We build toys for a large consumer brand that reopens our price every year. The brand wants a toy quadcopter with a camera and propeller guards, for beginners aged 14 and up who fly in living rooms and in calm air outdoors. They will bump into walls and land upside down on the carpet. They must be able to tell nose from tail in the air, also at dusk. They want pictures of what lies ahead and of what lies below. The camera's angle need not change in flight.

The craft must fly with the brand's 2.4 GHz handset and take its standard pack. This is a 3.7 V, 1.6 Ah lithium pouch, 60 × 32 × 9 mm, with a 10 A cut-out and an XT30 plug on a 50 mm lead. It is charged outside the craft. Pictures go onto a microSD card that the user can take out.

| Need | Target or limit |
|---|---|
| Volume | 60,000 a year |
| Cost ex works | €24 at most, and falling |
| Size, ready to fly | 320 × 320 × 125 mm at most |
| Flying mass | 180 g at most |
| Hover on one pack | 18 min, at 16 W |
| Full lift, fresh pack | at least 1.3 times the weight |
| Propeller speed, for noise | 7,100 rpm at most |
| Camera's view | level to at least 40° down |
| Picture | 1280 × 720 |
| Bump into a flat wall at 1 m/s | blades touch nothing |
| Fall of 0.5 m onto carpet, either way up | flies on |
| Pack change | by hand, no tools |
| Surroundings | dry, 0 to 40 °C, damp storage |

**Design reasoning**

**What 18 minutes asks of the rotors**

The pack holds 3.7 V × 1.6 Ah = 5.9 Wh. Hovering at 16 W for 0.3 h takes 4.8 Wh, or 81% of it. I aim at 158 g, but thin mouldings tend to come out heavy, so I size hover at 0.40 N a rotor, which carries 163 g.

At a given lift, hover power falls as the propeller grows. The cheapest drive is a small propeller straight on a coreless motor. At 65 mm across it needs 121/65 = 1.9 times the power of a 121 mm one, and flies about 10 minutes. It also needs some 24,600 rpm for full lift, far over the limit. Brushless motors could turn a large propeller directly, but four of them with their controllers don't suit €24.

So each rotor has a 121 mm propeller, geared down from a brushed coreless motor. The shafts stand 132 mm apart, which leaves 11 mm between discs. The 320 mm limit would allow larger discs, but with longer arms and guards, and at 163 g the pack lasts by calculation.

**Motor and gears**

The motor is an 8.5 × 20 mm can with 0.5 ohm and 50,000 rpm unloaded at 3.7 V, so it gives 0.71 mN m per ampere. Turning the propeller directly in hover takes 3.9 mN m, or 5.5 A a motor and 22 A in all. The pack cuts out at 10 A.

A pinion of 11 teeth on a wheel of 56 gives 5.09 to 1. At 1.9 A the motor makes 1.34 mN m, which is 6.8 at the rotor before losses; I count on 6. At 36,000 rpm the rotor turns at 7,100, and lift grows with speed squared: 0.40 × (7,100/5,700)² = 0.62 N. Four rotors give 2.5 N against 1.7 N of weight.

Module 0.4 sets the centres at 13.4 mm. One nylon carrier holds the motor and both 3 × 6 × 2 mm ball bearings, so the shells' tolerances don't reach the mesh. The pinion is nylon and the wheel acetal, since unlike plastics wear each other less. Nylon swells when damp, and a plain press fit would then let go of the motor. The socket is therefore slit, and a rib on each jaw leans 0.2 mm inward.

Diagonal rotors turn the same way, so speeds alone control lift, roll, pitch and yaw. One moulded pip on blade and arm means clockwise, two mean anticlockwise.

**Guards: a quarter ring or a whole one**

Whole rings of this radius need 154 mm between shafts and span 308 mm. That fits, but the extra rod weighs about 12 g. I guard only the outer quarter of each rotor, where a flat wall meets the craft. Seen from above, the ring's inside stands 13.5 mm from the blade tips, and three struts carry it.

A 1 m/s bump brings 0.086 J. With two guards on the wall, each must stop 0.043 J within 13.5 mm, which takes about 6 N at full bend. Corner first, one guard must stop it all, which takes about 13 N. Polypropylene bends and comes back where a stiffer plastic snaps.

Between two separate guards a table corner, a hand or a face could reach the blades. So a rod of the same plastic joins each guard to the next, level with the blade tips. It is 4.4 mm wide, 3 mm high and 132 mm long between its two screws. If the guards stood still, a table corner met at 1 m/s would bend its middle by 18 mm, which stops short of the blades. The stress is then about 37 MPa, near yield, so a rod may keep a slight bend. Four rods with their screws and seats add 8 g.

**A camera that looks ahead and down**

The camera is 34 mm long from lens to back, and the nose has less than 20 mm ahead of the pack. I hang it under the nose instead, and stand the craft on tall skids. The camera clears the floor by 26 mm when level and by 19 mm at 45° down, and the craft stands 113 mm high.

A servo would tilt it in flight, which nobody asked for. A rubber ring on the pivot holds the angle set by hand, and a lug in a slot stops it at 0 and 45°. A bought 1280 × 720 module sits in the barrel, and a small board behind it writes to the card, which comes out underneath.

The camera's 12 g hang 27 mm ahead of the middle. The 32 g pack lies 9 mm behind it, which nearly balances them.

**Two shells that are also the frame**

A separate frame inside a thin cover adds parts and mass. Two ABS shells with 0.9 mm skins close into hollow arms that carry the loads and hide the wires. The lower one carries all that lies inside, and the upper is screwed on from below.

A level upside-down fall lands on the propeller hubs. It brings 0.172 kg × 9.81 × 0.5 m = 0.84 J. If carpet and blades give 5 mm at an even force, that is 170 N, or 85 N a hub with two hubs down. It passes through the upper bearing into the carrier's tube, and by five gussets to ledges in the lower shell.

**Changing the pack**

A loose or sliding cover gets lost, so the door is hinged at the tail. A sprung tab frees it, and it swings down and under, out of the pack's way. The mated plugs lie on the pack and come out with it on a 90 mm pigtail, so both halves can be gripped in the open.

**Making 60,000 a year**

At this volume every plastic part is injection moulded. The shells part at the seam and need no slides. Guards and propellers run in orange for the front and black for the rear from the same moulds; with green lights ahead and red behind, this tells nose from tail by day. The lenses face down, so for dusk they may have to reach round the arms; to be tested. The rotor shafts are cut from stainless bar, ground, knurled and tapped.

Motors, bearings, plugs, lens module and screws are bought. The 41 thread-forming screws are all 1.7 mm; only the propellers have a screw of their own.

**Wires and current**

A motor pair and a light pair run inside each arm, held in forks while the shells close, to keyed plugs on the main board. A stalled motor would draw 3.7 V / 0.5 ohm = 7.4 A. The controller holds each to 2 A, so the craft stays near 8.4 A, under the cut-out. The aerial is a 31 mm quarter-wave wire under the canopy. The radio must speak the handset's protocol, which we have yet to get from the brand.

**Assembly and service**

Lenses, light strips, switch, camera socket and door go into the lower shell, then the bay cover and main board. Carriers with their motors follow, then the upper shell, the guards and the rods between them. Each geared shaft is pushed in from below and held by its wheel while the propeller is screwed on. Camera, skids and pack come last.

A propeller comes off with one screw, but the wheel must be held meanwhile, or the shaft drops out. Changing a motor means taking off propellers and guards and driving out the shells' twelve screws.

**Check against the brief**

- Volume: not shown; moulding suits it, but mould cavities and assembly time must be worked out.
- Cost: not costed. Brushed motors, hand tilt, shared moulds and a single diameter of thread-forming screw serve it, but parts, moulds and assembly must be priced against €24 before release.
- Size: met, 291 × 291 × 113 mm over rods and hubs.
- Mass: 158 g is the aim, and the parts may add up to 172 g. Both are under 180 g, but the heavier leaves only 8 g for stouter struts and the other additions named below; to be weighed with them.
- Hover for 18 min at 16 W: missed at 172 g by calculation, and to be tested. The four shafts take 9.3 W at 163 g, which leaves 6.7 W for losses, camera and radio. At 172 g they take 10.1 W and leave 5.9 W. There windings, gears and electronics need 3.4 + 1.4 + 1.5 = 6.3 W, so the mouldings must get lighter or the discs larger.
- Lift: 1.5 times the weight at 172 g on a fresh pack, by calculation; to be tested. I expect about 1.2 on a half-spent one, so it will climb lazily.
- Propeller speed: 7,100 rpm calculated, with no margin; to be tested, and the controller must cap it.
- Camera's view: met, 45°.
- Picture: met by the bought module, at 15 frames a second.
- Wall bump: missed corner first, and to be tested flat on. The guards are slender: about 5 N upward on a ring should yield a strut, and a hard hit bends them into the blades. The struts must be stout enough for one guard to stop 0.086 J short of the blades. They also rise toward the blades as the ring is pushed in. So their depth, the thin collar that holds their roots and the room under the blades have to be worked out together. The rods keep a table corner or a face out from the side, but they hang on the same struts, so a push on them is to be tested too. Fingers can still reach over or under a rod. That hazard stays open, and closer bars must shut those gaps.
- Fall: to be tested. I estimate 140 N for the carrier, but the small bearings lie in the same path. Their static rating is about 70 N, less than a hub's 85 N, so the upper one must grow or the load pass round it. Upright it lands on the skids, whose bend must be worked out against the camera's 19 mm of room. The rods stand only 1.1 mm lower than the hubs and 80 mm further out, so upside down a tilt of 1° lands a rod first. That loads the slender struts, so the stouter ones must be sized for it, and it is to be tested too.
- Pack change: met; tab, door and plug are worked by hand.
- Surroundings: to be tested, above all the motor's grip in damp nylon. The gears are open from below and will pick up carpet fluff, which can jam them. This isn't solved yet: each opening needs a removable cover.

The model that follows still has the slender struts, the small upper bearings, the gaps round the rods and the open gears. All four must be put right before it is released.

design.py (build123d, millimetres) builds the pieces and their assembly, and ends with product, the parts list, where each made piece names the folder of its shop programs. Its other words: bodies: what moves as one, the first standing still; joins: how the copies of a body hold; joints: a tree, each at 0 in the pose drawn; after: joints that move first; holds_by: the pair that keeps a setting, or hand, or load; stops: copies that meet at the end of a range; couples: gears, screws, belts and cables; cables: drawn only; order: each copy with the way it comes from, and how far; show: about six seconds of the product at work; comes_out: pulls right out; limbs: a latch, tab or flap that bends as part of its piece; yearly: how many are made in a year; spec: the ratings, loads, sizes and flows of such a product; drives: what moves each axis; balances: it walks, flies, swims or balances; tolerances: datums, sizes and fits that matter, by piece. Part 1 of 3:

FILE: design.py
"""Toy camera quadcopter: two moulded shells, four geared rotors in guards, two skids and a camera that tilts by hand."""

import functools
import math

from build123d import *


# ---- Layout. The nose points to -y. Each pod has a frame of its own: z is the rotor axis, +x points out along the arm.
HALF = 66  # half the distance between neighbouring rotors
ARM = HALF * math.sqrt(2)
CORNERS = [(-1, -1), (1, -1), (1, 1), (-1, 1)]  # front left, front right, rear right, rear left
PODS = [Location((HALF * x, HALF * y, 0), (0, 0, math.degrees(math.atan2(y, x)))) for x, y in CORNERS]
SPIN = [-1, 1, -1, 1]  # anticlockwise from above is positive
BLADE_ANGLES = [135, 45, 137, 43]
WALL, SKIN = 1.0, 0.9  # of the small mouldings, and of the two shells
DRAFT = 1.0

# ---- Skin. The seam lies higher at the body than at the pods.
SEAM_LOW, SEAM_HIGH, RAMP_FROM, RAMP_TO = 78, 82.5, 46, 86
SEAM_GAP = 0.1  # the shells seat on their bosses
SPRUE_D, SPRUE_STUB = 2.6, 0.7  # inside the crown
LAP = 0.6  # each skin runs so far past the seam before it is trimmed
CANOPY_TOP, POD_TOP, CANOPY_R = 99.4, 86.3, 81
BELLY, POD_BOTTOM, BELLY_FROM, BELLY_TO = 59.5, 69.2, 33, 73
SPINE = [0, 3, 10, 20, 32, 46, 59, 69, 76, 82.5, 88, ARM]  # where the sections meet the arm's middle line
# Where they meet the rim: aside, out, fullness of the canopy, fullness of the belly, lean of the belly's wall.
NECK = [(42.3, 56.6, 0.25, 0.55, 1.2), (46.3, 60.3, 0.3, 0.65, 0.8), (49.6, 65.4, 0.4, 0.75, 0.6), (52, 71.4, 0.45, 0.85, 0.5), (55.7, 76.3, 0.45, 0.85, 0.5)]
NOSE = [(0, 40.7, 0.45, 1, 2), (8.5, 41.8, 0.45, 1, 3), (16, 44.9, 0.45, 1, 6.5), (21.5, 47.8, 0.4, 0.95, 15), (27.5, 50.6, 0.35, 0.8, 13), (33.5, 53, 0.3, 0.6, 5.5), (38.3, 54.8, 0.25, 0.55, 2), *NECK]
WAIST = [(0, 32, 0.1, 0.8, 2), (7, 32.8, 0.1, 0.8, 2), (13.5, 35.2, 0.05, 0.75, 2), (20, 39, 0, 0.65, 2.5), (26.5, 43.8, 0, 0.5, 3.5), (32.5, 48.6, 0.05, 0.45, 3.5), (37.8, 52.9, 0.15, 0.5, 2), *NECK]
TAIL = [(0, 45, 0.1, 0.85, 2), (7, 45.1, 0.1, 0.85, 2), (14, 45.6, 0.1, 0.85, 2.5), (21, 47.2, 0.1, 0.75, 3), (27.5, 49.8, 0.1, 0.65, 3.5), (33.5, 52.5, 0.15, 0.55, 3), (38.3, 54.6, 0.2, 0.5, 2), *NECK]
CHIN = [(84, 40.6, 21.5, 47), (61, 39.2, 11.8, 39.6)]  # the nose's panel: height, reach of its middle, half width and reach of its creases
CHIN_FLANK, CHIN_R = (13, 8), 2  # from each crease aside and back, and the creases' radius
OVAL = [(0, 0), (0, 0.33), (0.135, 0.63), (0.37, 0.865), (0.67, 1), (1, 1)]  # a section of fullness 0, from rim to crown
SQUARE = [(0, 0), (0, 1), (0, 1), (0, 1), (0.3, 1), (1, 1)]  # and one of fullness 1

# ---- Thread-forming screws of 1.7 and their bosses
SCREW_D, SCREW_SHORT, SCREW_LONG = 1.7, 6, 8
PILOT, CLEAR, HEAD_ROOM, BOSS, WELL, FLOOR = 1.3, 2.1, 3.7, 3.6, 5.6, 1.1

# ---- Rotor drive
MODULE, PINION_TEETH, GEAR_TEETH, SHIFT, BACKLASH = 0.4, 11, 56, 0.3, 0.1
MOTOR_X = -MODULE * (PINION_TEETH + GEAR_TEETH) / 2
MOTOR_D, MOTOR_L, MOTOR_SHAFT, MOTOR_KNURL, MOTOR_REACH, MOTOR_CAP = 8.5, 20, 1, 1.08, 5, 0.4  # 8520 coreless motor
BEARING_BORE, BEARING_D, BEARING_W = 3, 6, 2  # MR63 ball bearing
DECK_Z, DECK, DECK_R, TUBE_H, TUBE_D, SOCKET_H, MOTOR_SEAT = 75, 1.0, 12.7, 18.3, 7.3, 8.8, 0.8
END_FLOAT, SPIGOT, LEAD_IN = 0.3, 4.6, 0.4
SEAT_PLAY, CRUSH, CRUSH_R = 0.06, 0.09, 0.5  # a seat is so much wider than what it takes, and its ribs so much tighter
SLIT_W, JAW_RIB_AT, JAW_LEAN = 1, 120, 0.2  # the motor's socket is slit into two jaws, which still grip when the nylon is damp and warm
MOTOR_TOP = DECK_Z + MOTOR_SEAT + MOTOR_L
GEAR_H, GEAR_FACE, GEAR_FOOT, GEAR_WEB, GEAR_HUB, GEAR_OPENING = 4.4, 2.4, 1.0, 0.9, 5.6, 23.7
GEAR_Z = DECK_Z - END_FLOAT - GEAR_H
PINION_Z, PINION_H = 71, 3.4
SHAFT_L, SHAFT_D, KNURL_D, KNURL_L, FLAT_AT, FLAT_L, SHAFT_CHAMFER = 31.6, BEARING_BORE - 0.01, 3.1, 4, 1.2, 6, 0.2  # the shaft slides through its bearings by hand
PROP_SCREW, PROP_SCREW_L, TAP_DRILL, TAP_DEPTH, DRILL_DEPTH = 1.6, 4, 1.25, 3.6, 5
EARS = [(-19.7, 5.2), (-19.7, -5.2)]  # the two screws that close a pod and hold its carrier
RING_TOP, GUSSET_H, SPOKES, LEDGES, LEDGE_SPREAD = 2.2, 7.5, 6, 10, 120
CARRIER_PLAY, DOWEL_X, DOWEL_D = 0.1, -21.9, 1.5  # the ledges centre the carrier's ring, and a dowel clocks it
LEAD_SLOT, FORK_AT, FORK_FLOOR, FORK_TOP = 1.5, (29.5, 23.6), 73.5, 78.5  # slots that hold the leads under the seam while the shells close

# ---- Propeller, from the foot of its hub
PROP_Z = DECK_Z + TUBE_H
HUB_D, HUB_H, HUB_WEB = 6.6, 19.7, 1.3
HUB_BORE = GEAR_Z + SHAFT_L - PROP_Z
# radius, leading edge y and z, trailing edge y and z, thickness
BLADE_ROOT = [(1, 2.9, 18.8, -2.9, 14.9, 3.7), (4, 3.6, 18.7, -3.6, 14.6, 2.5), (8, 4.6, 18.5, -5.1, 13.9, 1.6), (13, 5.6, 18.3, -7.6, 12.7, 1.4), (21.5, 6.1, 18.3, -12.6, 9, 1.3)]
BLADE_SPAN = [BLADE_ROOT[-1], (39, 5.9, 18.3, -8.8, 12.6, 1.1), (57, 5.2, 18.2, -4.7, 16.2, 0.9)]
BLADE_TIP = [BLADE_SPAN[-1], (58.6, 4.8, 18.2, -4, 16.5, 0.9), (59.8, 3.8, 18, -2.8, 16.8, 0.9), (60.4, 2.2, 17.7, -1.2, 17.1, 0.8)]
CAMBER, EDGE_LAND = 0.05, 0.7
PIP_D, PIP_PITCH, BLADE_PIP, ARM_PIP = 1.4, 2.6, (10.5, 16.6, 17.9), (-23, 86.4, 87.7)  # one pip on blade and arm for clockwise, two for anticlockwise: place, root and top

# ---- Towers on the upper shell
PLINTH_TOP, PLINTH_W, TOWER_TOP, TOWER_W, TOWER_BULGE, VENT_W, VENT_Z = 92.6, 9.7, 98.5, 10.8, 1.1, 1.9, 94.2

# ---- Guard, from the seam
GUARD_R, GUARD_CORNER, COLLAR_SPREAD = 75.4, 5, 71
STRUT_APEX, STRUT_ANGLE = Vector(-5.3, 0), 46  # the two outer struts spread from a point inboard of the rotor
GUARD_RISE = [(4, 7.6), (13, 7.6), (22, 7.6), (33, 9.4), (44, 12.3), (54, 16), (63, 20.6), (69, 24.8), (73.5, 28.2), (79, 28.8), (86, 28.8), (93, 28.8)]  # radius, height
RING_W, RING_H, STRUT_W, STRUT_H, STRUT_ROOT = 2.9, 4.2, 2.4, 3.1, 1.25  # the struts are so much stouter at the collar
COLLAR_IN, COLLAR_OUT, COLLAR_LIP, COLLAR_TOP, GUARD_SCREW_X = 14.55, 15.9, 9.2, 9.4, 16.6
PEG_AT, PEG_D = 14.2, 1.9  # along the strut
GUARD_PEGS = [STRUT_APEX + Vector(PEG_AT, 0).rotate(Axis.Z, side * STRUT_ANGLE) for side in (-1, 1)]
ROD_R, ROD_SEAT, ROD_W, ROD_H, ROD_EYE, ROD_EYE_H, ROD_FLOOR = GUARD_R + 1.4, 30.7, 4.4, 3, 5.6, 3.2, 1.8  # the rods between the guards lie on the ends of their rings

# ---- Skid: height, distance from the middle plane, half the length, width, depth
SKID = [(64, 37, 37.5, 4.6, 5.8), (58, 36.6, 37.5, 4.2, 5.4), (45, 38.5, 38.5, 4.4, 4.8), (31, 40.9, 39.7, 4.4, 4.3), (18, 42.3, 40.7, 4.3, 3.9), (9, 42.4, 41, 4.2, 3.6), (3.6, 42.3, 40.2, 4.2, 3.4), (3.4, 42.3, 33, 3.8, 3.2), (3.4, 42.3, 22, 3.6, 3), (3.4, 42.3, 8, 3.6, 3)]
SKID_TOP, FOOT_AT = 62, (42.3, 38)
SKID_ROOT = [(SKID_TOP, 39.8, 28.4, 6.8), (57.4, 39, 28.7, 6.4), (54.8, 38.6, 35, 4.4)]  # height, outer and inner end, width
SKID_PEG, SKID_SCREW, SKID_PEG_D, SKID_FLOOR = (37.5, 37.5), (31.3, 37.5), 2.2, 2

# ---- Arm lights, along the pod's x
LENS_X, LENS_L, LENS_W, LENS_Z, LENS_DEPTH, LENS_SLOPE = -30.3, 10.4, 5.4, 71.5, 4.1, 15
STRIP_SCREW_X = math.hypot(*SKID_PEG) - ARM
STRIP_FROM, STRIP_TO, STRIP_W, STRIP_T, STRIP_Z = -16.8, 6.3, 7, 0.8, LENS_Z + WALL + 0.15  # about the lens
STRIP_PADS = [(-14.8, 1.3), (-14.8, -1.3)]

# ---- Battery bay, door, main board and its plugs
CELL_T, CELL_W, CELL_L, CELL_Y, CELL_Z = 9, 32, 60, 9.2, 61.3  # over the sleeve and the cap on its protection board
CELL_END, CELL_TOP, PULL_TAB = CELL_Y + CELL_L / 2, CELL_Z + CELL_T, (12, 0.2, 12)
BOX_Z, BAY_W, BAY_FRONT, BAY_TOP = 58.3, 33.2, CELL_Y - CELL_L / 2, 71.3
BLISTER_W, BLISTER_FROM, BLISTER_TO, POCKET_AT, POCKET = 54, -13, 15, (24, 8), (3.9, 8.7)
HINGE_Y, HINGE_Z, HINGE_D, HINGE_L, PIVOT_L, CHEEK_END, FLOOR_END = 41.2, 60.3, 1.8, 36.8, 3.9, 43.5, 34.7
DOOR_W, DOOR_H, DOOR_T, DOOR_LEAN, DOOR_SWING, SHUT_OFF = 32.8, 22, 1.2, 8, 240, 3
LATCH_Y, LATCH_Z, LATCH_R, LATCH_T, LATCH_W, LATCH_BEND = -9.2, 18.1, 0.6, 0.95, 7.2, 9  # the bend of the latch's hairpin lies inside the sweep of the canopy's rim
SILL_Z, TAB_Z, TAB_W, TAB_OUT, TAB_TRAVEL = 17.2, 20.7, 12, 5, 1.7
BARB_Y, BARB_Z, BARB_RAMP, KEEPER_Y = -1.6, 23.15, 5, 43.15  # the barb stands 0.8 behind its keeper
BOARD_W, BOARD_L, BOARD_T, BOARD_Y, BOARD_Z = 44, 40, 0.8, 8, 75.9  # 1 mm is left under the longest pins
POST_TOP = BOARD_Z - 3
BOARD_TOP = BOARD_Z + BOARD_T
BOARD_SCREWS = [(x * 19.2, BOARD_Y + y * 17) for x, y in CORNERS]
# Board sockets: pitch, length past the end pins, width, height, pins off the middle, pin, tail, hole, height with the plug
JST_PH = (2, 1.95, 4.5, 6, 0.55, 0.5, 3.4, 0.75, 8)
PICOBLADE = (1.25, 1.5, 3.2, 4.2, -0.45, 0.3, 2.3, 0.5, 5.7)
MOTOR_SOCKETS = [(x * 18.6, y * 3.7, -90 * y) for x, y in CORNERS]  # on the main board: x, y, angle
LIGHT_SOCKETS = [(x * 19, y * 10.8, 90) for x, y in CORNERS]
CAMERA_SOCKET, SWITCH_SOCKET = (-11, 16.8, 180), (-3, 16.8, 180)
PIGTAIL_PADS, AERIAL_PAD, BAROMETER = [(7, 14.5), (11.6, 14.5)], (13.4, -14), (-3.5, 8)
AERIAL_L, AERIAL_RISE, AERIAL_WAY = 32, 10, 235
XT30_W, XT30_H, XT30_PITCH, XT30_NOSE, XT30_SOCKET, XT30_PLUG, XT30_SLEEVE = 10.2, 5.2, 5, 5.5, 10, 6, 3
PAIR_X, PAIR_Y, PAIR_ROOM = 1, CELL_END - XT30_W / 2 - 0.1, 30  # the mated plug and socket lie across the cell's head, and come out with it
ROOT_SCREWS, ROOT_Z = [(29.5 * x, 29.5 * y) for x, y in CORNERS], 83
DOOR_FOAM, DOOR_FOAM_Z, BAROMETER_FOAM, FOAM_CORNER = (28, 9, 3), 9.5, (5, 5, 4), 1  # the door's pad is squeezed by 30% at its lower edge

# ---- Camera, about its tilt axis
CAMERA_AT, CAMERA_TILT = (0, -27, 41.6), 45
CAMERA_W, CAMERA_H, CAMERA_R, CAMERA_FRONT, CAMERA_BACK = 32.6, 32, 3.5, 10, 14
BARREL_ROOT, BARREL_D, BARREL_L, BEZEL_D, IRIS_D, IRIS_DEPTH, PUPIL_D = 27.6, 24.8, 10, 21, 11.4, 3.2, 4.6
DRUM_D, DRUM_IN, DRUM_OUT, CAP_D, CAP_OUT = 25, 16.6, 21.8, 23.6, 27.3
TRUNNION_D, TRUNNION_END, TRUNNION_FLAT, RING_CORD, RING_GROOVE = 6, 24.6, 2.2, 1.5, 2
STOP_R, STOP_W, STOP_L = 8, 2.8, 3.6  # the lug that ends the tilt
ROOT_D, ROOT_IN, ROOT_PAD = 13, 14.2, 13  # the trunnion's flange and the pad behind it
CAP_IN = DRUM_OUT + 0.2
CAP_HIGH, CAP_SOCKET = CAP_OUT - CAP_IN, TRUNNION_END - CAP_IN
CAMERA_SCREWS, CAMERA_BOARD, CAMERA_BOARD_Y, CAMERA_LEAD = [(-11.2, 10.7), (11.2, -10.7)], (28, 27, 0.8), -1, (-10.5, -2, 90)
BEZEL_Y = -CAMERA_FRONT - BARREL_L
IRIS_Y = BEZEL_Y + IRIS_DEPTH
OPTIC_D, OPTIC_L, OPTIC_Y, SENSOR_W, SENSOR_H = 7, 9.5, IRIS_Y + WALL, 8.5, 3
BRACKET_SCREWS, BRACKET_FOOT, BRACKET_HEEL, BRACKET_KNEE, BRACKET_LEDGE = [BOARD_SCREWS[0], (BOARD_SCREWS[0][0], -1)], 3.6, 16, 5, 4
BRACKET_END = BRACKET_SCREWS[1][1] - CAMERA_AT[1] + 3

UP = (Align.CENTER, Align.CENTER, Align.MIN)
CUT = Mode.SUBTRACT
TO_BACK, TO_LEFT = Rot(-90, 0, 0), Rot(0, -90, 0)  # turn a feature's z toward the tail, and toward -x


def tan(degrees):
    return math.tan(math.radians(degrees))


def post(d, root, tip, taper=DRAFT, mode=Mode.ADD):
    """A drafted boss or core pin along z, d across at its tip."""
    with Locations(Location((0, 0, root), (180 * (tip < root), 0, 0))):
        Cone(d / 2 + abs(tip - root) * tan(taper), d / 2, abs(tip - root), align=UP, mode=mode)


def rib(length, width, root, tip, corner=0.0, taper=DRAFT, edge=0.0, mode=Mode.ADD):
    """A drafted rib, pad or pocket along z, with the sizes of its tip; edge rounds the tip."""
    with BuildPart(mode=Mode.PRIVATE) as feature:
        with BuildSketch():
            if not corner:
                Rectangle(length, width)
            elif 2 * corner < width:
                RectangleRounded(length, width, corner)
            else:
                SlotOverall(length, width)
        extrude(amount=abs(tip - root))
        draft(feature.faces().sort_by(Axis.Z)[1:-1], Plane.XY.offset(abs(tip - root)), taper)
        if edge:
            fillet(feature.faces().sort_by(Axis.Z)[-1].edges(), edge)
    with Locations(Location((0, 0, root), (180 * (tip < root), 0, 0))):
        add(feature.part, mode=mode)


def pips(spin, place, root, top, way):
    """The mark that pairs a propeller with its arm."""
    with Locations(*[(place + way * k * PIP_PITCH, 0) for k in range(1 + (spin > 0))]):
        post(PIP_D, root, top, 8)


def faired(rows, steps=3):
    """Rows on the cubic curve that the given ones control, each with its rate of change."""
    out = []
    for k in range(steps * (len(rows) - 3) + 1):
        i = min(k // steps, len(rows) - 4)
        t = k / steps - i
        terms = [((a + 4 * b + c) / 6, (c - a) / 2, (a + c) / 2 - b, (d - a) / 6 + (b - c) / 2) for a, b, c, d in zip(*rows[i:i + 4])]
        out.append(([a + t * (b + t * (c + t * d)) for a, b, c, d in terms], [b + t * (2 * c + 3 * t * d) for a, b, c, d in terms]))
    return out


def oval(centre, across, along):
    """A rod's section about centre, with the two half axes given."""
    return Wire([Edge.make_spline([centre + along * math.cos(k * math.pi / 4) + across * math.sin(k * math.pi / 4) for k in range(8)], periodic=True, parameters=list(range(9)))])


# ================================================================ skin


def seam_z(along):
    return SEAM_HIGH - (SEAM_HIGH - SEAM_LOW) * min(max((along - RAMP_FROM) / (RAMP_TO - RAMP_FROM), 0), 1)


def crown_z(up, along, wall=0.0):
    """Height and slope of the canopy (up = 1) or the belly (up = -1) along an arm."""
    inner, outer, start, end = (CANOPY_TOP, POD_TOP, 0, CANOPY_R) if up > 0 else (BELLY, POD_BOTTOM, BELLY_FROM, BELLY_TO)
    turn = math.pi * min(max((along - start) / (end - start), 0), 1)
    slope = (outer - inner) / 2 * math.sin(turn) * math.pi / (end - start)
    return inner + (outer - inner) * (1 - math.cos(turn)) / 2 - up * wall * math.hypot(1, slope), slope


def half_sections(edge, up, wall):
    """One side of an arm, from the body's middle to the pod: for each section a point past the seam, then its control points from rim to crown."""
    rows = [(s, *row) for s, row in zip(SPINE, edge)]
    first, last = rows[1], rows[-2]
    rows = [(-first[0], -first[1], *first[2:]), *rows, (2 * ARM - last[0], 2 * HALF - last[2], 2 * HALF - last[1], *last[3:])]
    sections = []
    for (s, aside, out, full_top, full_bottom, lean), rate in faired(rows, 2):
        full, lean = (full_top, 0.4) if up > 0 else (full_bottom, lean)
        foot, (high, slope) = seam_z((aside + out) / math.sqrt(2)) - up * LAP, crown_z(up, s, wall)
        crown = Vector(s, s) / math.sqrt(2)
        rim = Vector(aside, out) + Vector(rate[2], -rate[1]).normalized() * wall * math.hypot(1, lean / (foot - BELLY))
        points = [(crown.X, crown.Y, SEAM_LOW - up * 40)]
        for (t0, f0), (t1, f1) in zip(OVAL, SQUARE):
            t, f = t0 + (t1 - t0) * full, f0 + (f1 - f0) * full
            at = rim + (crown - rim) * (t + (1 - t) * f * lean / (crown - rim).length)
            along = (at.X + at.Y) / math.sqrt(2)
            top = high + slope * (along - s) if f0 == 1 else crown_z(up, at.length if up > 0 else along, wall)[0]
            points.append((at.X, at.Y, foot + (top - foot) * f))
        sections.append(points)
    return sections


@functools.cache
def skin(up, wall=0.0):
    """The canopy or the belly as one solid: four lofted arms, each closed by a turned pod. With wall, the room inside it."""
    faces = []
    for end, way in ((NOSE, -1), (TAIL, 1)):
        sections = []
        for a, b in zip(half_sections(end, up, wall), half_sections(WAIST, up, wall)):
            a, b = [(p, way * q, z) for p, q, z in a], [(q, way * p, z) for p, q, z in b]
            edges = [Edge.make_line(a[0], a[1]), Edge.make_bezier(*a[1:]), Edge.make_bezier(*b[:0:-1]), Edge.make_line(b[1], b[0])]
            sections.append(Wire(edges))
        arm = [*Shell.make_loft(sections).faces(), *(Face.revolve(e, 180, Axis((HALF, way * HALF, 0), (0, 0, -way))) for e in edges[:2])]
        faces += arm + [face.mirror(Plane.YZ) for face in arm]
    return Solid(Shell(faces)).fix()


@functools.cache
def past_seam(up):
    """All that lies on the far side of the seam from the canopy or the belly."""
    low = SEAM_LOW + SEAM_GAP * (up > 0)
    with BuildPart() as side:
        with Locations((0, 0, low - up * 25)):
            Box(220, 220, 50)
        with BuildSketch(Plane.XY.offset(low)):
            Rectangle(2 * RAMP_TO, 2 * RAMP_TO, rotation=45)
        extrude(amount=SEAM_HIGH - SEAM_LOW, taper=math.degrees(math.atan2(RAMP_TO - RAMP_FROM, SEAM_HIGH - SEAM_LOW)), mode=Mode.ADD if up > 0 else CUT)
        Box(200, 200, 300, mode=Mode.INTERSECT)
    return side.part


# ================================================================ upper shell


def towers(wall):
    """The plinth round a rotor's tube and the tower over its motor, which bulges inboard for the leads. With wall, the room in them."""
    root = POD_TOP - 3 - wall
    with BuildPart() as pair:
        with Locations((MOTOR_X / 2, 0)):
            rib(PLINTH_W - MOTOR_X - 2 * wall, PLINTH_W - 2 * wall, root, PLINTH_TOP - wall, PLINTH_W / 2, 1.5, 0 if wall else 0.7)
        with Locations((MOTOR_X - TOWER_BULGE / 2, 0)):
            rib(TOWER_W + TOWER_BULGE - 2 * wall, TOWER_W - 2 * wall, root, TOWER_TOP - wall, TOWER_W / 2, 2.2, 1.4 - wall)
    return pair.part


@functools.cache
def upper_outside():
    with BuildPart() as outside:
        add(skin(1))
        with Locations(*PODS):
            add(towers(0))
        for pod, spin in zip(PODS, SPIN):
            with Locations(pod):
                pips(spin, *ARM_PIP, -1)
    return outside.part


@functools.cache
def upper_hollow():
    with BuildPart() as arm:  # bosses, cored down to the skin against sink
        with Locations(*EARS):
            post(2 * SCREW_D, POD_TOP + 1, DECK_Z + DECK, 0.6)
            post(PILOT - 0.15, DECK_Z + DECK, POD_TOP - 1.2, 0.6, CUT)
        with Locations((math.hypot(*ROOT_SCREWS[0]) - ARM, 0)):
            post(2 * SCREW_D, CANOPY_TOP, ROOT_Z, 0.6)
            post(PILOT - 0.15, ROOT_Z, ROOT_Z + 8.7, 0.6, CUT)
        with Locations((MOTOR_X + 2, 0)):  # keeps the motor from rising out of its socket
            post(1.3, TOWER_TOP, MOTOR_TOP - MOTOR_CAP + 0.3)
    with BuildPart() as keeper:  # squares the rim's inside for the door's barb
        with Locations((0, KEEPER_Y + 0.7)):
            rib(LATCH_W + 2, 1.4, SEAM_HIGH + 3, SEAM_HIGH + SEAM_GAP, taper=0.6)
    with BuildPart() as funnel:  # leads the carrier's tube into its hole
        post(TUBE_D + 0.1, PLINTH_TOP - SKIN - 0.05, PLINTH_TOP - SKIN + 0.4, 25)
    with BuildPart() as hollow:
        add(skin(1, SKIN))
        add([past_seam(1), *(pod * room for pod in PODS for room in (towers(SKIN), funnel.part))])
        add([keeper.part, *(pod * arm.part for pod in PODS)], mode=CUT)
    return hollow.part


@functools.cache
def upper_openings():
    with BuildPart() as arm:
        post(TUBE_D + 0.25, PLINTH_TOP + 1, PLINTH_TOP - 1.4, 2)
        with Locations((MOTOR_X - TOWER_BULGE / 4, 0)):
            with PolarLocations(TOWER_W / 2 + 0.6, 4, 45):  # cooling slots, run out through the top
                rib(3.6, VENT_W, TOWER_TOP + 1, VENT_Z, taper=SHUT_OFF)
        with Locations(*GUARD_PEGS):
            post(PEG_D + 0.2, POD_TOP + 1, POD_TOP - 4, 2)
    return [solid for pod in PODS for solid in (pod * arm.part).solids()]


def make_upper_shell():
    with BuildPart() as shell:
        add(upper_outside())
        add(upper_hollow(), mode=CUT)
        add(upper_openings(), mode=CUT)
        post(SPRUE_D, CANOPY_TOP - SKIN / 2, CANOPY_TOP - SKIN - SPRUE_STUB, 0.6)  # what the drill leaves of the sprue
        post(0.2, CANOPY_TOP - SKIN - SPRUE_STUB, CANOPY_TOP - SKIN - 0.1, 59, CUT)
    return shell.part


# ================================================================ lower shell


def four_places(spot):
    return [(x * spot[0], y * spot[1]) for x, y in CORNERS]


def chin(wall):
    """The panel under the nose, between two creases that run together toward the camera. With wall, the room in it."""
    aside, back = CHIN_FLANK
    with BuildPart() as panel:
        for z, middle, half, crease in CHIN:
            with BuildSketch(Plane.XY.offset(z + wall)) as section:
                with BuildLine():
                    x, y = half - 0.4 * wall, 1.15 * wall - crease
                    ThreePointArc((-x, y), (0, wall - middle), (x, y))
                    Polyline((x, y), (x + aside, y + back), (-x - aside, y + back), (-x, y))
                make_face()
                fillet(section.vertices().sort_by(Axis.Y)[:2], CHIN_R - wall)
        loft(ruled=True)
    return panel.part


@functools.cache
def lower_outside():
    with BuildPart() as box:  # battery box, with a blister across it for the switch and the camera's socket
        with Locations((0, (BAY_FRONT - WALL + HINGE_Y) / 2)):
            rib(BAY_W + 2 * WALL, HINGE_Y - BAY_FRONT + WALL, BAY_TOP - 2, BOX_Z, 2)
        with Locations((0, (BLISTER_FROM + BLISTER_TO) / 2)):
            rib(BLISTER_W, BLISTER_TO - BLISTER_FROM, BAY_TOP - 3, BOX_Z, 2.5)
        with Locations((0, CHEEK_END - 3.5)):
            rib(HINGE_L + 2.6, 7, BAY_TOP + 4, BOX_Z, 1)
    with BuildPart() as lug:  # takes the guard's screw between two ribs
        with Locations((GUARD_SCREW_X - 0.6, 0)):
            rib(5, 5.8, SEAM_LOW + 0.3, SEAM_LOW - 1.4, 1.2)
        with Locations((GUARD_SCREW_X - 2.3, 2.3), (GUARD_SCREW_X - 2.3, -2.3)):
            rib(2.4, 0.9, SEAM_LOW - 1, SEAM_LOW - 5.5, taper=0.7)
    with BuildPart() as pads:  # flat seats for the skids
        with Locations(*four_places(((SKID_PEG[0] + SKID_SCREW[0]) / 2, SKID_PEG[1]))):
            rib(11.2, 6.2, SKID_TOP + 7, SKID_TOP, 3.1, 3)
    with BuildPart() as outside:
        add(skin(-1))
        add([box.part, pads.part, chin(0), *(pod * lug.part for pod in PODS)])
    return outside.part


@functools.cache
def bay_room():
    """The battery's room, open to the tail for the door"""
    with BuildPart() as bay:
        with Locations((0, (BAY_FRONT + HINGE_Y) / 2)):
            rib(BAY_W, HINGE_Y - BAY_FRONT, SEAM_HIGH + 3, BOX_Z + WALL, taper=0.7)
        with Locations((0, HINGE_Y + 5)):
            rib(BAY_W + 0.1, 10, SEAM_HIGH + 3, BOX_Z + WALL, taper=SHUT_OFF)
        with Locations((0, HINGE_Y)):
            rib(HINGE_L + 0.4, HINGE_D + 0.3, BAY_TOP + 0.5, BOX_Z + WALL, taper=0.7)
        with Locations((-10, (BAY_FRONT + FLOOR_END) / 2 - 1), (10, (BAY_FRONT + FLOOR_END) / 2 - 1)):  # rails
            rib(0.9, FLOOR_END - BAY_FRONT, BOX_Z, CELL_Z, mode=CUT)
    return bay.part


@functools.cache
def lower_hollow():
    with BuildPart() as arm:  # all that stands inside an arm
        with PolarLocations(DECK_R + 0.4, LEDGES, -LEDGE_SPREAD, 2 * LEDGE_SPREAD, endpoint=True):  # ledges that carry and centre the carrier's ring
            rib(3.2, 0.9, POD_BOTTOM, SEAM_LOW - 0.4, taper=0.6)
        post(2 * (DECK_R + CARRIER_PLAY), SEAM_LOW, DECK_Z, mode=CUT)
        post(2 * DECK_R, SEAM_LOW, DECK_Z + 1.2, 25, CUT)
        with Locations((DOWEL_X, 0)):
            post(DOWEL_D, POD_BOTTOM, DECK_Z + DECK + 0.4)
            post(DOWEL_D - 0.6, DECK_Z + DECK + 0.4, DECK_Z + DECK + 1.2, 20)
        with Locations(*EARS):
            post(WELL, POD_BOTTOM - 1, DECK_Z)
        with Locations((LENS_X, 0)):
            rib(LENS_L + 2.2, LENS_W + 2.2, BELLY + 4, LENS_Z, LENS_W)
        with Locations((STRIP_SCREW_X, 0)):
            post(BOSS + 0.6, BELLY, STRIP_Z)
            post(PILOT, STRIP_Z, STRIP_Z - 6, 0.3, CUT)
        for side in (-1, 1):
            with Locations((STRIP_SCREW_X + 2.6, side * (STRIP_W / 2 + 8.2))):  # cross rib, notched for the strip and the leads
                rib(0.9, 16, BELLY, STRIP_Z + 2, taper=0.6)
            with Locations((-24.6, side * 9.2)):  # a rib on each wall
                rib(0.9, 3.6, POD_BOTTOM - 1, SEAM_LOW + 1, taper=0.6)
            with Locations((-24.6, side * 8.35)):  # whose tip sets the upper shell
                rib(0.9, 1.3, SEAM_LOW + 0.5, SEAM_LOW + 3.2, taper=0.6)
        with Locations((math.hypot(*ROOT_SCREWS[0]) - ARM, 0)):
            post(WELL + 0.2, BELLY - 1, ROOT_Z + 1, 0.7)
            post(2 * SCREW_D + 0.25, ROOT_Z + 1, ROOT_Z, 12, CUT)
    with BuildPart() as middle:  # bay walls, posts and pockets
        with Locations((0, BAY_FRONT - 1.1 + 36)):
            rib(BAY_W + 2.2, 72, BOX_Z + 0.5, BAY_TOP, taper=0.7)
        with Locations((0, CHEEK_END - 1)):
            rib(HINGE_L + 2.8, 9, BOX_Z + 0.5, BAY_TOP, taper=0.7)
        with Locations((0, BOARD_Y)):  # the walls are lower between the posts, and in front of the cell's middle
            rib(BAY_W + 6, 24, BAY_TOP + 1, CELL_Z + 4, taper=10, mode=CUT)
        with Locations((0, BAY_FRONT)):
            rib(20, 5, BAY_TOP + 1, CELL_Z + 4, taper=10, mode=CUT)
        with Locations(*BOARD_SCREWS):
            post(BOSS, BOX_Z + 0.5, POST_TOP)
            post(PILOT, POST_TOP, POST_TOP - 5.8, 0.3, CUT)
        with Locations(*four_places(FORK_AT)):  # a fork for each arm's leads, on the shell screw's boss
            rib(0.9, 6.4, BELLY, FORK_TOP, taper=0.6)
            rib(3, LEAD_SLOT, FORK_TOP + 1, FORK_FLOOR, mode=CUT)
        with Locations(BRACKET_SCREWS[1]):
            post(BOSS + 0.1, BOX_Z + 0.5, BOX_Z + 6.3)
        for side in (-1, 1):
            with Locations((side * (POCKET_AT[0] + 2), POCKET_AT[1])):
                rib(POCKET[0] + 6, POCKET[1] + 2, BOX_Z + 0.5, BOX_Z + 4.2)
            with Locations((side * POCKET_AT[0], POCKET_AT[1])):
                rib(*POCKET, BOX_Z + 5, BOX_Z + WALL, mode=CUT)
        with Locations(*four_places(SKID_SCREW)):
            post(BOSS, BELLY, SKID_TOP + 6.2)
        with Locations(*four_places(((SKID_PEG[0] + SKID_SCREW[0]) / 2, SKID_PEG[1]))):
            rib(14.5, 9.4, BELLY - 0.5, SKID_TOP + 1.2, 4.7)
    with BuildPart() as hollow:
        add(skin(-1, SKIN))
        with Locations((0, (BLISTER_FROM + BLISTER_TO) / 2)):
            rib(BLISTER_W - 2 * WALL, BLISTER_TO - BLISTER_FROM - 2 * WALL, BAY_TOP - 3, BOX_Z + WALL, 1.5)
        add([past_seam(-1), chin(SKIN)])
        add([middle.part, *(pod * arm.part for pod in PODS)], mode=CUT)
        add(bay_room())
    return hollow.part


def screw_well(mouth, seat):
    """The hole that hides a screw's head, and the clearance hole through its floor."""
    way = math.copysign(1, seat - mouth)
    post(HEAD_ROOM, mouth, seat, 0.7)
    post(CLEAR, seat, seat + way * FLOOR)


@functools.cache
def lower_openings():
    with BuildPart() as arm:
        post(GEAR_OPENING, POD_BOTTOM - 1, DECK_Z + 0.3, SHUT_OFF)
        with Locations((MOTOR_X, 0)):
            post(6.6, POD_BOTTOM - 1.5, POD_BOTTOM + 2.2, 5)
        with Locations(*EARS):
            screw_well(POD_BOTTOM - 1.5, DECK_Z - FLOOR)
        with Locations((GUARD_SCREW_X, 0)):
            post(CLEAR, SEAM_LOW - 2, SEAM_LOW)
        with Locations((LENS_X, 0)):
            rib(LENS_L + 0.2, LENS_W + 0.2, BELLY + 4, LENS_Z, LENS_W, 0.7)
        with Locations((math.hypot(*ROOT_SCREWS[0]) - ARM, 0)):
            screw_well(BELLY - 1.5, ROOT_Z - FLOOR)
    with BuildPart() as middle:
        with Locations(*four_places(((SKID_PEG[0] + SKID_SCREW[0]) / 2, SKID_PEG[1]))):
            rib(12.4, 7.4, BELLY - 1, SKID_TOP, 3.7, 3)
        with Locations(*four_places(SKID_SCREW)):
            post(PILOT, SKID_TOP, SKID_TOP + 5.2, 0.3)
        with Locations(*four_places(SKID_PEG)):
            post(SKID_PEG_D + 0.2, SKID_TOP, SKID_TOP + 3)
        with Locations(*BRACKET_SCREWS):
            post(PILOT, BOX_Z - 0.5, BOX_Z + 5.3, 0.3)
        with Locations(POCKET_AT):  # the switch's lever
            rib(2.3, 5, BOX_Z - 0.5, BOX_Z + WALL, taper=3)
        with Locations((-POCKET_AT[0], POCKET_AT[1])):  # the camera's plug
            rib(2.9, 7.1, BOX_Z - 0.5, BOX_Z + WALL, taper=3)
        with Locations((0, 22)):  # vents under the battery
            with GridLocations(1, 4, 1, 4):
                rib(13, 1.6, BOX_Z - 0.5, BOX_Z + WALL, 0.8, 3)
        with Locations((0, FLOOR_END + 6)):  # the door swings down between the cheeks, and on until it meets the floor's end
            rib(BAY_W + 0.2, 12, BOX_Z - 0.5, BOX_Z + WALL, taper=3)
    return [*middle.part.solids(), *(solid for pod in PODS for solid in (pod * arm.part).solids())]


def make_lower_shell():
    with BuildPart() as shell:
        add(lower_outside())
        add(lower_hollow(), mode=CUT)
        add(lower_openings(), mode=CUT)
    return shell.part


def make_bay_cover():
    """Roof of the battery bay. It carries the main board, and its fingers trap the door's pivots, the switch and the camera's socket"""
    end = HINGE_Y + (BAY_TOP - HINGE_Z) * tan(DOOR_LEAN) - DOOR_T / 2 / math.cos(math.radians(DOOR_LEAN))
    with BuildPart() as cover:
        with BuildSketch():
            with Locations((0, (BAY_FRONT + end) / 2)):
                Rectangle(BAY_W + 2, end - BAY_FRONT)
            with Locations((0, end - 2.2)):
                Rectangle(HINGE_L + 1.6, 4.4)
            with Locations((0, POCKET_AT[1])):
                RectangleRounded(2 * POCKET_AT[0] + 3.6, POCKET[1] + 1, 1)
            with Locations(*BOARD_SCREWS):
                Circle(3.1)
            with Locations((0, end)):  # room for the battery's plug and socket
                RectangleRounded(PAIR_ROOM, 2 * (end - PAIR_Y) + XT30_W + 0.4, 2, mode=CUT)
            with Locations((0, 4)):
                with GridLocations(14, 12, 2, 4):
                    RectangleRounded(11, 9.2, 2, mode=CUT)
            with Locations((-POCKET_AT[0] - 1, POCKET_AT[1]), (POCKET_AT[0] + 1, POCKET_AT[1])):
                RectangleRounded(7, 5.6, 1, mode=CUT)
        extrude(amount=WALL)
        with Locations(*BOARD_SCREWS):
            post(BOSS + 2.5, WALL, POST_TOP - BAY_TOP + WALL)  # a cap over each of the shell's posts
            post(4.2, POST_TOP - BAY_TOP + WALL, BOARD_Z - BAY_TOP)
            post(BOSS + 0.4, 0, POST_TOP - BAY_TOP, 3, CUT)
            post(CLEAR, BOARD_Z - BAY_TOP, 0, mode=CUT)
        with Locations((-20.4, BOARD_Y), (20.4, BOARD_Y), (0, 22)):  # back the board where plugs are pushed in
            post(1.4, WALL, BOARD_Z - BAY_TOP)
        with Locations((-17, 34), (17, 34)):  # stiffen the prongs over the door's pivots
            rib(WALL, 14.6, WALL, POST_TOP - BAY_TOP + WALL - 0.1)
        with Locations((-13.2, CELL_Y - 4.5), (13.2, CELL_Y - 4.5)):  # rails over the cell's edges; its middle has room to swell
            rib(WALL, CELL_L - 14, 0, CELL_Z + CELL_T + 0.3 - BAY_TOP, taper=3)
        with Locations((0, HINGE_Y)):
            with GridLocations(HINGE_L - 1.4, 1, 2, 1):
                rib(1.1, 1.5, 0, HINGE_Z + HINGE_D / 2 + 0.25 - BAY_TOP, taper=0.6)
        with Locations((0, POCKET_AT[1])):
            with GridLocations(2 * POCKET_AT[0], 7.2, 2, 2):
                rib(2.6, 1.2, 0, BOX_Z + WALL + 3.55 - BAY_TOP, taper=0.6)
            with GridLocations(POCKET_AT[0] + BAY_W / 2 + 0.3, 7.2, 2, 2):  # brace the fingers against a push on the lever or the plug
                rib(POCKET_AT[0] - BAY_W / 2 - 0.3, 1.2, 0, -4, taper=0.6)
    return cover.part


def latch_wide():
    """Trims a side view of the latch to its width, with draft."""
    with Locations(Pos(0, 0, LATCH_Z + 2) * TO_BACK):
        rib(LATCH_W, 12, TAB_OUT + 1, LATCH_Y - 2, taper=SHUT_OFF, mode=Mode.INTERSECT)


def door_window():
    """The notch for the latch's tab, with the room between its legs and behind its barb"""
    with BuildPart() as window:
        with BuildSketch(Plane.YZ):
            Polygon((1, SILL_Z), (LATCH_Y, LATCH_Z - LATCH_R), (LATCH_Y, LATCH_Z + LATCH_R), (BARB_Y, TAB_Z), (BARB_Y - 0.2, BARB_Z), (1, BARB_Z + 0.2), align=None)
            with Locations((LATCH_Y, LATCH_Z)):
                Circle(LATCH_R)
        extrude(amount=LATCH_W, both=True)
        latch_wide()
    return window.part


def make_battery_door():
    """About its pivots, z along the panel. The latch is a hairpin: its tab is pressed down, until it lands on the notch's shoulders, to free the barb"""
    outer = LATCH_R + LATCH_T
    with BuildPart() as latch:
        with BuildSketch(Plane.YZ):
            Polygon((0, SILL_Z - 1.4), (0, TAB_Z + 1.1), (BARB_Y + 0.03, TAB_Z + 1.15), (BARB_Y, BARB_Z), (BARB_Y - 0.5, BARB_Z - 0.03), (BARB_Y - BARB_RAMP, LATCH_Z + outer + 0.7),
                    (LATCH_Y, LATCH_Z + outer), (LATCH_Y, LATCH_Z - outer), align=None)
            with Locations((LATCH_Y, LATCH_Z)):
                Circle(outer)
                Circle(LATCH_R, mode=CUT)
            Polygon((1, SILL_Z), (1, TAB_Z + 0.06), (BARB_Y, TAB_Z), (LATCH_Y, LATCH_Z + LATCH_R), (LATCH_Y, LATCH_Z - LATCH_R), align=None, mode=CUT)
        extrude(amount=LATCH_W, both=True)
        latch_wide()
        with BuildSketch(Plane.YZ):
            Polygon((0, TAB_Z + 0.04), (TAB_OUT, TAB_Z + 0.12), (TAB_OUT, TAB_Z + 1.02), (0, TAB_Z + 1.1), align=None)
        tab = extrude(amount=TAB_W, both=True, mode=Mode.PRIVATE)
        with BuildSketch():
            Trapezoid(TAB_W, TAB_OUT, 80, align=(Align.CENTER, Align.MIN))
        add(tab & extrude(amount=DOOR_H, mode=Mode.PRIVATE))
    with BuildPart() as door:
        with BuildSketch(Plane.XZ):
            Trapezoid(DOOR_W + 2 * DOOR_H * tan(SHUT_OFF), DOOR_H, 90 - SHUT_OFF, rotation=180, align=(Align.CENTER, Align.MAX))
            with Locations((0, TAB_Z - TAB_TRAVEL)):
                Rectangle(TAB_W + 2, DOOR_H, align=(Align.CENTER, Align.MIN), mode=CUT)
        extrude(amount=DOOR_T / 2, both=True)
        add(door_window(), mode=CUT)
        Cylinder(DOOR_T / 2, HINGE_L - PIVOT_L, rotation=(0, 90, 0))  # the cell slides out over this edge
        with GridLocations(HINGE_L - PIVOT_L, 1, 2, 1):
            Cylinder(HINGE_D / 2, PIVOT_L, rotation=(0, 90, 0))
        add(latch.part)
        with Locations(*[Pos(0, 0, z) * TO_BACK for z in (9, 11.5, 14)]):  # grip
            rib(16, 1, 0, DOOR_T / 2 + 0.6, 0.5, 10)
    return door.part


LENS_FLOOR = Plane(origin=(0, 0, -LENS_DEPTH), z_dir=(-tan(LENS_SLOPE), 0, 1))


def lens_room():
    with BuildPart() as room:
        rib(LENS_L - 2.3, LENS_W - 2.3, WALL, -8, LENS_W, 0.7)
        split(bisect_by=LENS_FLOOR.offset(WALL + 0.05))
    return room.part


def make_light_lens():
    """A clear cup whose floor follows the arm's underside; z = 0 is its seat"""
    with BuildPart() as lens:
        rib(LENS_L - 0.2, LENS_W - 0.2, 0, -8, LENS_W, 0.7)
        split(bisect_by=LENS_FLOOR)
        with BuildSketch():
            SlotOverall(LENS_L + 2, LENS_W + 2)
        extrude(amount=WALL)
        add(lens_room(), mode=CUT)
    return lens.part


# ================================================================ rotor drive


def ribbed_seat(d, depth, lean=0.0):
    """A bore up along z for a part of diameter d, with six ribs that crush as it is pressed in. With lean, two of them stand so much further in at the mouth."""
    rib_circle = (d - CRUSH) / 2 + CRUSH_R
    with BuildPart(mode=Mode.PRIVATE) as seat:
        with BuildSketch():
            Circle((d + SEAT_PLAY) / 2)
            with PolarLocations(rib_circle, 6):
                Circle(CRUSH_R, mode=CUT)
        extrude(amount=depth)
        if lean:
            with PolarLocations(rib_circle, 2, -JAW_RIB_AT, 2 * JAW_RIB_AT, endpoint=True):
                Cone(CRUSH_R, CRUSH_R + lean, depth, align=UP, mode=CUT)
    add(seat.part, mode=CUT)


def make_motor_carrier():
    """Spoked deck with the rotor's tube and the motor's socket, so that one piece sets the gears' centres"""
    with BuildPart() as gusset:  # takes a landing on the hub down to the ledges
        with Locations((DECK_R / 2 + 1.3, 0)):
            rib(DECK_R - 3.6, 0.8, 0, GUSSET_H, taper=0.6)
        split(bisect_by=Plane((DECK_R - 0.9, 0, RING_TOP), z_dir=(GUSSET_H - RING_TOP, 0, DECK_R - 0.9 - TUBE_D / 2)), keep=Keep.BOTTOM)
    with BuildPart() as carrier:
        with BuildSketch():
            Circle(DECK_R)
            Circle(DECK_R - 1.2, mode=CUT)
            with PolarLocations(DECK_R / 2 + 1, SPOKES):
                Rectangle(DECK_R - 3, 1.8)
            Polygon((MOTOR_X + 3, 6.4), (EARS[0][0], EARS[0][1] + 1.6), (DOWEL_X - 2.2, 1.2), (DOWEL_X - 2.2, -1.2), (EARS[1][0], EARS[1][1] - 1.6), (MOTOR_X + 3, -6.4), align=None)
            with Locations(*EARS):
                Circle(2.3)
                Circle(CLEAR / 2, mode=CUT)
            with Locations((DOWEL_X, 0)):
                SlotOverall(DOWEL_D + 0.7, DOWEL_D + 2 * CARRIER_PLAY, mode=CUT)
        extrude(amount=DECK)
        with BuildSketch():
            Circle(DECK_R)
            Circle(DECK_R - 0.9, mode=CUT)
        extrude(amount=RING_TOP)
        post(TUBE_D, 0, TUBE_H, 0.8)
        with PolarLocations(0, SPOKES - 1, -LEDGE_SPREAD, 2 * LEDGE_SPREAD, endpoint=True):
            add(gusset.part)
        with Locations((MOTOR_X - MOTOR_D / 2 - 1.5, 0)):  # a fork that holds the leads down the can's side
            with GridLocations(1, LEAD_SLOT + 0.9, 1, 2):
                rib(2.4, 0.8, 0, SOCKET_H - 0.3, taper=0.6)
        with Locations((MOTOR_X / 2 + 0.5, 0)):
            rib(6.5, 0.9, 0, SOCKET_H - 0.5)
        with Locations((MOTOR_X, 0)):
            post(MOTOR_D + 1.7, 0, SOCKET_H)
            with Locations((0, 0, MOTOR_SEAT)):  # seat for an 8.5 can
                ribbed_seat(MOTOR_D, SOCKET_H - MOTOR_SEAT, JAW_LEAN)
            with Locations((-MOTOR_D / 2, 0)):  # the jaws press the can against the three ribs that set the gears' centres
                rib(3, SLIT_W, SOCKET_H, MOTOR_SEAT, taper=0.6, edge=0.4, mode=CUT)
            post(MOTOR_D - 0.5, SOCKET_H, SOCKET_H - 1.2, 20, CUT)
            post(6, MOTOR_SEAT, 0, mode=CUT)
        post(4.9, TUBE_H - BEARING_W, BEARING_W, 0.6, CUT)
        with Locations((0, 0, 0), (0, 0, TUBE_H - BEARING_W)):  # seats for MR63 bearings
            ribbed_seat(BEARING_D, BEARING_W)
        post(BEARING_D - 0.15, 0, LEAD_IN, 25, CUT)
        post(BEARING_D - 0.15, TUBE_H, TUBE_H - LEAD_IN, 25, CUT)
    return carrier.part


def gear_outline(teeth, shift):
    """Involute teeth of 20 degrees, the first on +x."""
    pitch, pressure = MODULE * teeth / 2, math.radians(20)
    base, root, tip = pitch * math.cos(pressure), pitch + MODULE * (shift - 1.25), pitch + MODULE * (shift + 0.95)
    half = (MODULE * (math.pi / 2 + 2 * shift * tan(20)) - BACKLASH / 2) / (2 * pitch) + math.tan(pressure) - pressure
    start = max(base, root)

    def flank(r, tooth, side):
        roll = math.acos(min(base / r, 1))
        angle = 2 * math.pi * tooth / teeth + side * (half - math.tan(roll) + roll)
        return r * math.cos(angle), r * math.sin(angle)

    with BuildSketch() as outline:
        with BuildLine():
            for k in range(teeth):
                for side in (-1, 1):
                    ThreePointArc(*(flank(r, k, side) for r in (start, (start + tip) / 2, tip)))
                    if root < start:
                        Line(flank(root, k, side), flank(start, k, side))
                Line(flank(tip, k, -1), flank(tip, k, 1))
                Line(flank(root, k, 1), flank(root, k + 1, -1))
        make_face()
    return outline.sketch


def make_main_gear():
    with BuildPart() as gear:
        with BuildSketch(Plane.XY.offset(GEAR_FOOT)):
            add(gear_outline(GEAR_TEETH, -SHIFT))
        extrude(amount=GEAR_FACE)
        post(18.8, GEAR_FOOT + GEAR_FACE, GEAR_FOOT + GEAR_WEB, 2, CUT)
        post(GEAR_HUB, GEAR_FOOT, 0, 2)
        post(GEAR_HUB, GEAR_FOOT, GEAR_H - 0.7, 1)
        fillet(gear.edges().filter_by(GeomType.CIRCLE).filter_by_position(Axis.Z, GEAR_FOOT + GEAR_WEB - 0.01, GEAR_FOOT + GEAR_WEB + 0.01), 0.4)
        with PolarLocations(6.2, 6):
            post(4, GEAR_FOOT + GEAR_WEB, GEAR_FOOT, 2, CUT)
        post(SPIGOT + 0.1, GEAR_H - 0.7, GEAR_H, 2)  # bears on the inner ring only
        Cylinder(KNURL_D / 2 - 0.04, GEAR_H, align=UP, mode=CUT)
        post(KNURL_D - 0.08, 0, LEAD_IN, 25, CUT)
    return gear.part


def make_pinion():
    with BuildPart() as pinion:
        with BuildSketch():
            add(gear_outline(PINION_TEETH, SHIFT))
            Circle((MOTOR_KNURL - CRUSH) / 2, mode=CUT)  # the shaft's knurl cuts into it
        extrude(amount=PINION_H)
        post(MOTOR_SHAFT - 0.04, PINION_H, PINION_H - LEAD_IN, 25, CUT)
        post(MOTOR_SHAFT - 0.04, 0, LEAD_IN, 25, CUT)
    return pinion.part


def make_rotor_shaft():
    """Knurled for the gear, ground for the bearings, with a flat and an M1.6 hole for the propeller"""
    with BuildPart() as shaft:
        Cylinder(SHAFT_D / 2, SHAFT_L, align=UP)
        Cylinder(KNURL_D / 2, KNURL_L, align=UP)
        chamfer([shaft.edges().sort_by(Axis.Z)[k] for k in (0, -1)], SHAFT_CHAMFER)
        with Locations((FLAT_AT + 1, 0, SHAFT_L)):
            Box(2, 4, 2 * FLAT_L, mode=CUT)
        with Locations((0, 0, SHAFT_L)):
            Hole(PROP_SCREW / 2, TAP_DEPTH)
            Hole(TAP_DRILL / 2, DRILL_DEPTH)
    return shaft.part


def blade_middle(row, hand):
    """Leading edge, highest camber and trailing edge of a blade's section."""
    r, lead_y, lead_z, trail_y, trail_z, _ = row
    lead, trail = Vector(r, hand * lead_y, lead_z), Vector(r, hand * trail_y, trail_z)
    return lead, (lead + trail) / 2 + Vector(0, 0, CAMBER * (lead - trail).length), trail


def blade_section(row, hand):
    lead, middle, trail = blade_middle(row, hand)
    land, half = Vector(0, 0, EDGE_LAND / 2), Vector(0, 0, row[5] / 2 * (lead - trail).length / abs(lead.Y - trail.Y))
    return Face(Wire([Edge.make_spline([lead + land, middle + half, trail + land]), Edge.make_line(trail + land, trail - land),
                      Edge.make_spline([trail - land, middle - half, lead - land]), Edge.make_line(lead - land, lead + land)]))

def propeller(hand):
    """hand 1 lifts when it turns anticlockwise as seen from above."""
    with BuildPart() as blade:
        for rows in (BLADE_ROOT, BLADE_SPAN, BLADE_TIP):
            loft([blade_section(row, hand) for row in rows])
        pips(hand, *BLADE_PIP, 1)
    with BuildPart() as prop:
        with BuildSketch(Plane.XZ):
            Polygon((0, 0), (SPIGOT / 2, 0), (SPIGOT / 2 + 0.1, 0.7), (HUB_D / 2 - 0.3, 0.7), (HUB_D / 2, HUB_H - 2.7), (HUB_D / 2 - 0.05, HUB_H - 0.9), (HUB_D / 2 - 0.25, HUB_H), (0, HUB_H), align=None)
        revolve(axis=Axis.Z)
        with PolarLocations(0, 2):
            add(blade.part)
        post(3.5, HUB_H, HUB_BORE + HUB_WEB, 0.6, CUT)  # the screw's well and the shaft's D
        post(PROP_SCREW + 0.2, HUB_BORE + HUB_WEB, HUB_BORE, mode=CUT)
        post(SHAFT_D + 0.07, 0, HUB_BORE - FLAT_L + 0.3, 0.8, CUT)
        post(2 * FLAT_AT, HUB_BORE - FLAT_L + 0.3, HUB_BORE - FLAT_L + 1, 24, CUT)  # lead-in to the D
        with BuildSketch():
            Circle(SHAFT_D / 2 + 0.03)
            with Locations((FLAT_AT + 1.03, 0)):
                Rectangle(2, 4, mode=CUT)
        extrude(amount=HUB_BORE, mode=CUT)
        post(SHAFT_D + 0.1, 0, 0.4, 25, CUT)
    return prop.part


def make_propeller_ccw():
    return propeller(1)


def make_propeller_cw():
    return propeller(-1)


# ================================================================ guard and skid


def guard_z(r):
    """Height of the guard's middle at radius r."""
    line = [row for row, _ in faired(GUARD_RISE, 12)]
    (r0, z0), (r1, z1) = next(pair for pair in zip(line, line[1:]) if pair[1][0] >= r)
    return z0 + (z1 - z0) * (r - r0) / (r1 - r0)


def guard_section(at, heading, width, height):
    """An upright section whose widest points lie on the dish that the guard follows."""
    lifted = lambda p: Vector(p.X, p.Y, guard_z(math.hypot(p.X, p.Y)))
    side = Vector(-heading.Y, heading.X) * width / 2
    steep = (lifted(at + heading * 0.5) - lifted(at - heading * 0.5)).length
    return Face(oval(lifted(at), (lifted(at + side) - lifted(at - side)) / 2, Vector(0, 0, height / 2 * steep)))


def make_guard():
    way = Vector(1, 0).rotate(Axis.Z, STRUT_ANGLE)
    with BuildSketch() as plan:
        Circle(GUARD_R)
        Polygon(STRUT_APEX, *(STRUT_APEX + Vector(2 * GUARD_R, 0).rotate(Axis.Z, side * STRUT_ANGLE) for side in (-1, 1)), align=None, mode=Mode.INTERSECT)
        fillet([v for v in plan.vertices() if abs(v.Y) > 1], GUARD_CORNER)
    corner = max(plan.edges().filter_by(GeomType.CIRCLE), key=lambda e: e.center().Y)
    bend = sorted((corner @ (k / 4) for k in range(5)), key=lambda p: p.length)
    last, straight = math.degrees(math.atan2(bend[-1].Y, bend[-1].X)), (bend[0] - STRUT_APEX).length
    stout = lambda run: 1 + (STRUT_ROOT - 1) * (1 - run / straight) ** 2 / (1 - PEG_AT / straight) ** 2
    half = [(STRUT_APEX + way * run, way, STRUT_W * stout(run), STRUT_H * stout(run)) for run in (PEG_AT + 3, 25, 32, 39, 46, 53, 59, 65, straight - 4)]
    half += [(p, (p - corner.arc_center).normalized().rotate(Axis.Z, -90), STRUT_W + (RING_W - STRUT_W) * k / 4, STRUT_H + (RING_H - STRUT_H) * k / 4) for k, p in enumerate(bend)]
    half += [(Vector(GUARD_R, 0).rotate(Axis.Z, last * f), Vector(0, -1).rotate(Axis.Z, last * f), RING_W, RING_H) for f in (0.93, 0.83, 0.7, 0.55, 0.4, 0.24, 0.08)]
    loop = half + [(Vector(p.X, -p.Y), Vector(-h.X, h.Y), w, t) for p, h, w, t in reversed(half)]
    spoke = [(r, STRUT_W * stout(r + 5), STRUT_H * stout(r + 5) - 0.2) for r in (COLLAR_OUT - 0.9, 22, 30, 38, 46, 54, 61, 66)] + [(70, 3.1, 2.8), (73, 5, 2.7), (GUARD_R - 0.2, 8.4, 2.6)]
    root = guard_z(COLLAR_OUT)
    with BuildPart() as guard:
        with BuildSketch(Plane.XZ.rotated((0, 0, -COLLAR_SPREAD))):  # collar round the pod's shoulder
            with BuildLine():
                Polyline((COLLAR_OUT, root), (COLLAR_OUT - 0.3, 1.5), (COLLAR_IN, 1.5), (COLLAR_IN - 0.15, 4.5))
                ThreePointArc((COLLAR_IN - 0.15, 4.5), (13.3, 7.1), (COLLAR_LIP, COLLAR_TOP - 1.2))
                Polyline((COLLAR_LIP, COLLAR_TOP - 1.2), (COLLAR_LIP, COLLAR_TOP), (COLLAR_OUT - 2.4, COLLAR_TOP))
                RadiusArc((COLLAR_OUT - 2.4, COLLAR_TOP), (COLLAR_OUT, root), 2.6)
            make_face()
        revolve(axis=Axis.Z, revolution_arc=2 * COLLAR_SPREAD)
        loft([guard_section(*row) for row in loop])
        loft([guard_section(Vector(r, 0), Vector(1, 0), width, height) for r, width, height in spoke])
        with Locations(Pos(COLLAR_LIP + 3.4, 0), *(Pos(STRUT_APEX) * Rot(0, 0, side * STRUT_ANGLE) * Pos(PEG_AT + 1.4, 0) for side in (-1, 1))):  # each strut runs on over the collar
            rib(4.4, 2.2, COLLAR_TOP - 0.9, COLLAR_TOP + 0.6, 1.1, 10, 0.8)
        with Locations(*GUARD_PEGS):
            post(PEG_D, COLLAR_TOP - 0.6, 4.3)
        with Locations((GUARD_SCREW_X, 0)):
            post(BOSS, root, 0)
            post(BOSS - 1.2, root, root + 1.6, 24.5)
            post(PILOT, 0, 6, 0.3, CUT)
        with PolarLocations(ROD_R, 2, -45, 90, endpoint=True):  # seats for the rods to the next guards
            post(BOSS + 0.8, ROD_SEAT - 5.6, ROD_SEAT)
            post(PILOT, ROD_SEAT, ROD_SEAT - 4.8, 0.3, CUT)
    return guard.part


def make_guard_rod():
    """Joins two guards, and keeps table corners and faces from the blades; z = 0 is its seat."""
    middle = ROD_EYE_H / 2
    with BuildPart() as rod:
        with BuildSketch(Plane.YZ.offset(-HALF)):
            with Locations((0, middle)):
                RectangleRounded(ROD_W, ROD_H, 0.8)
        extrude(amount=2 * HALF)
        with Locations((-HALF, 0), (HALF, 0)):
            post(ROD_EYE, middle, 0)
            post(ROD_EYE, middle, ROD_EYE_H)
            post(HEAD_ROOM - 0.2, ROD_EYE_H + 0.5, ROD_FLOOR, mode=CUT)
            post(CLEAR, ROD_FLOOR, -0.2, mode=CUT)
    return rod.part


def skid_line():
    """The skid's sections from one root down, along the runner and up to the other root."""
    rows = [(z, x, -y, w, d) for z, x, y, w, d in SKID] + SKID[::-1]
    return faired([(SKID[0][0] + 3, *rows[0][1:]), *rows, (SKID[0][0] + 3, *rows[-1][1:])], 2)[1:-1]
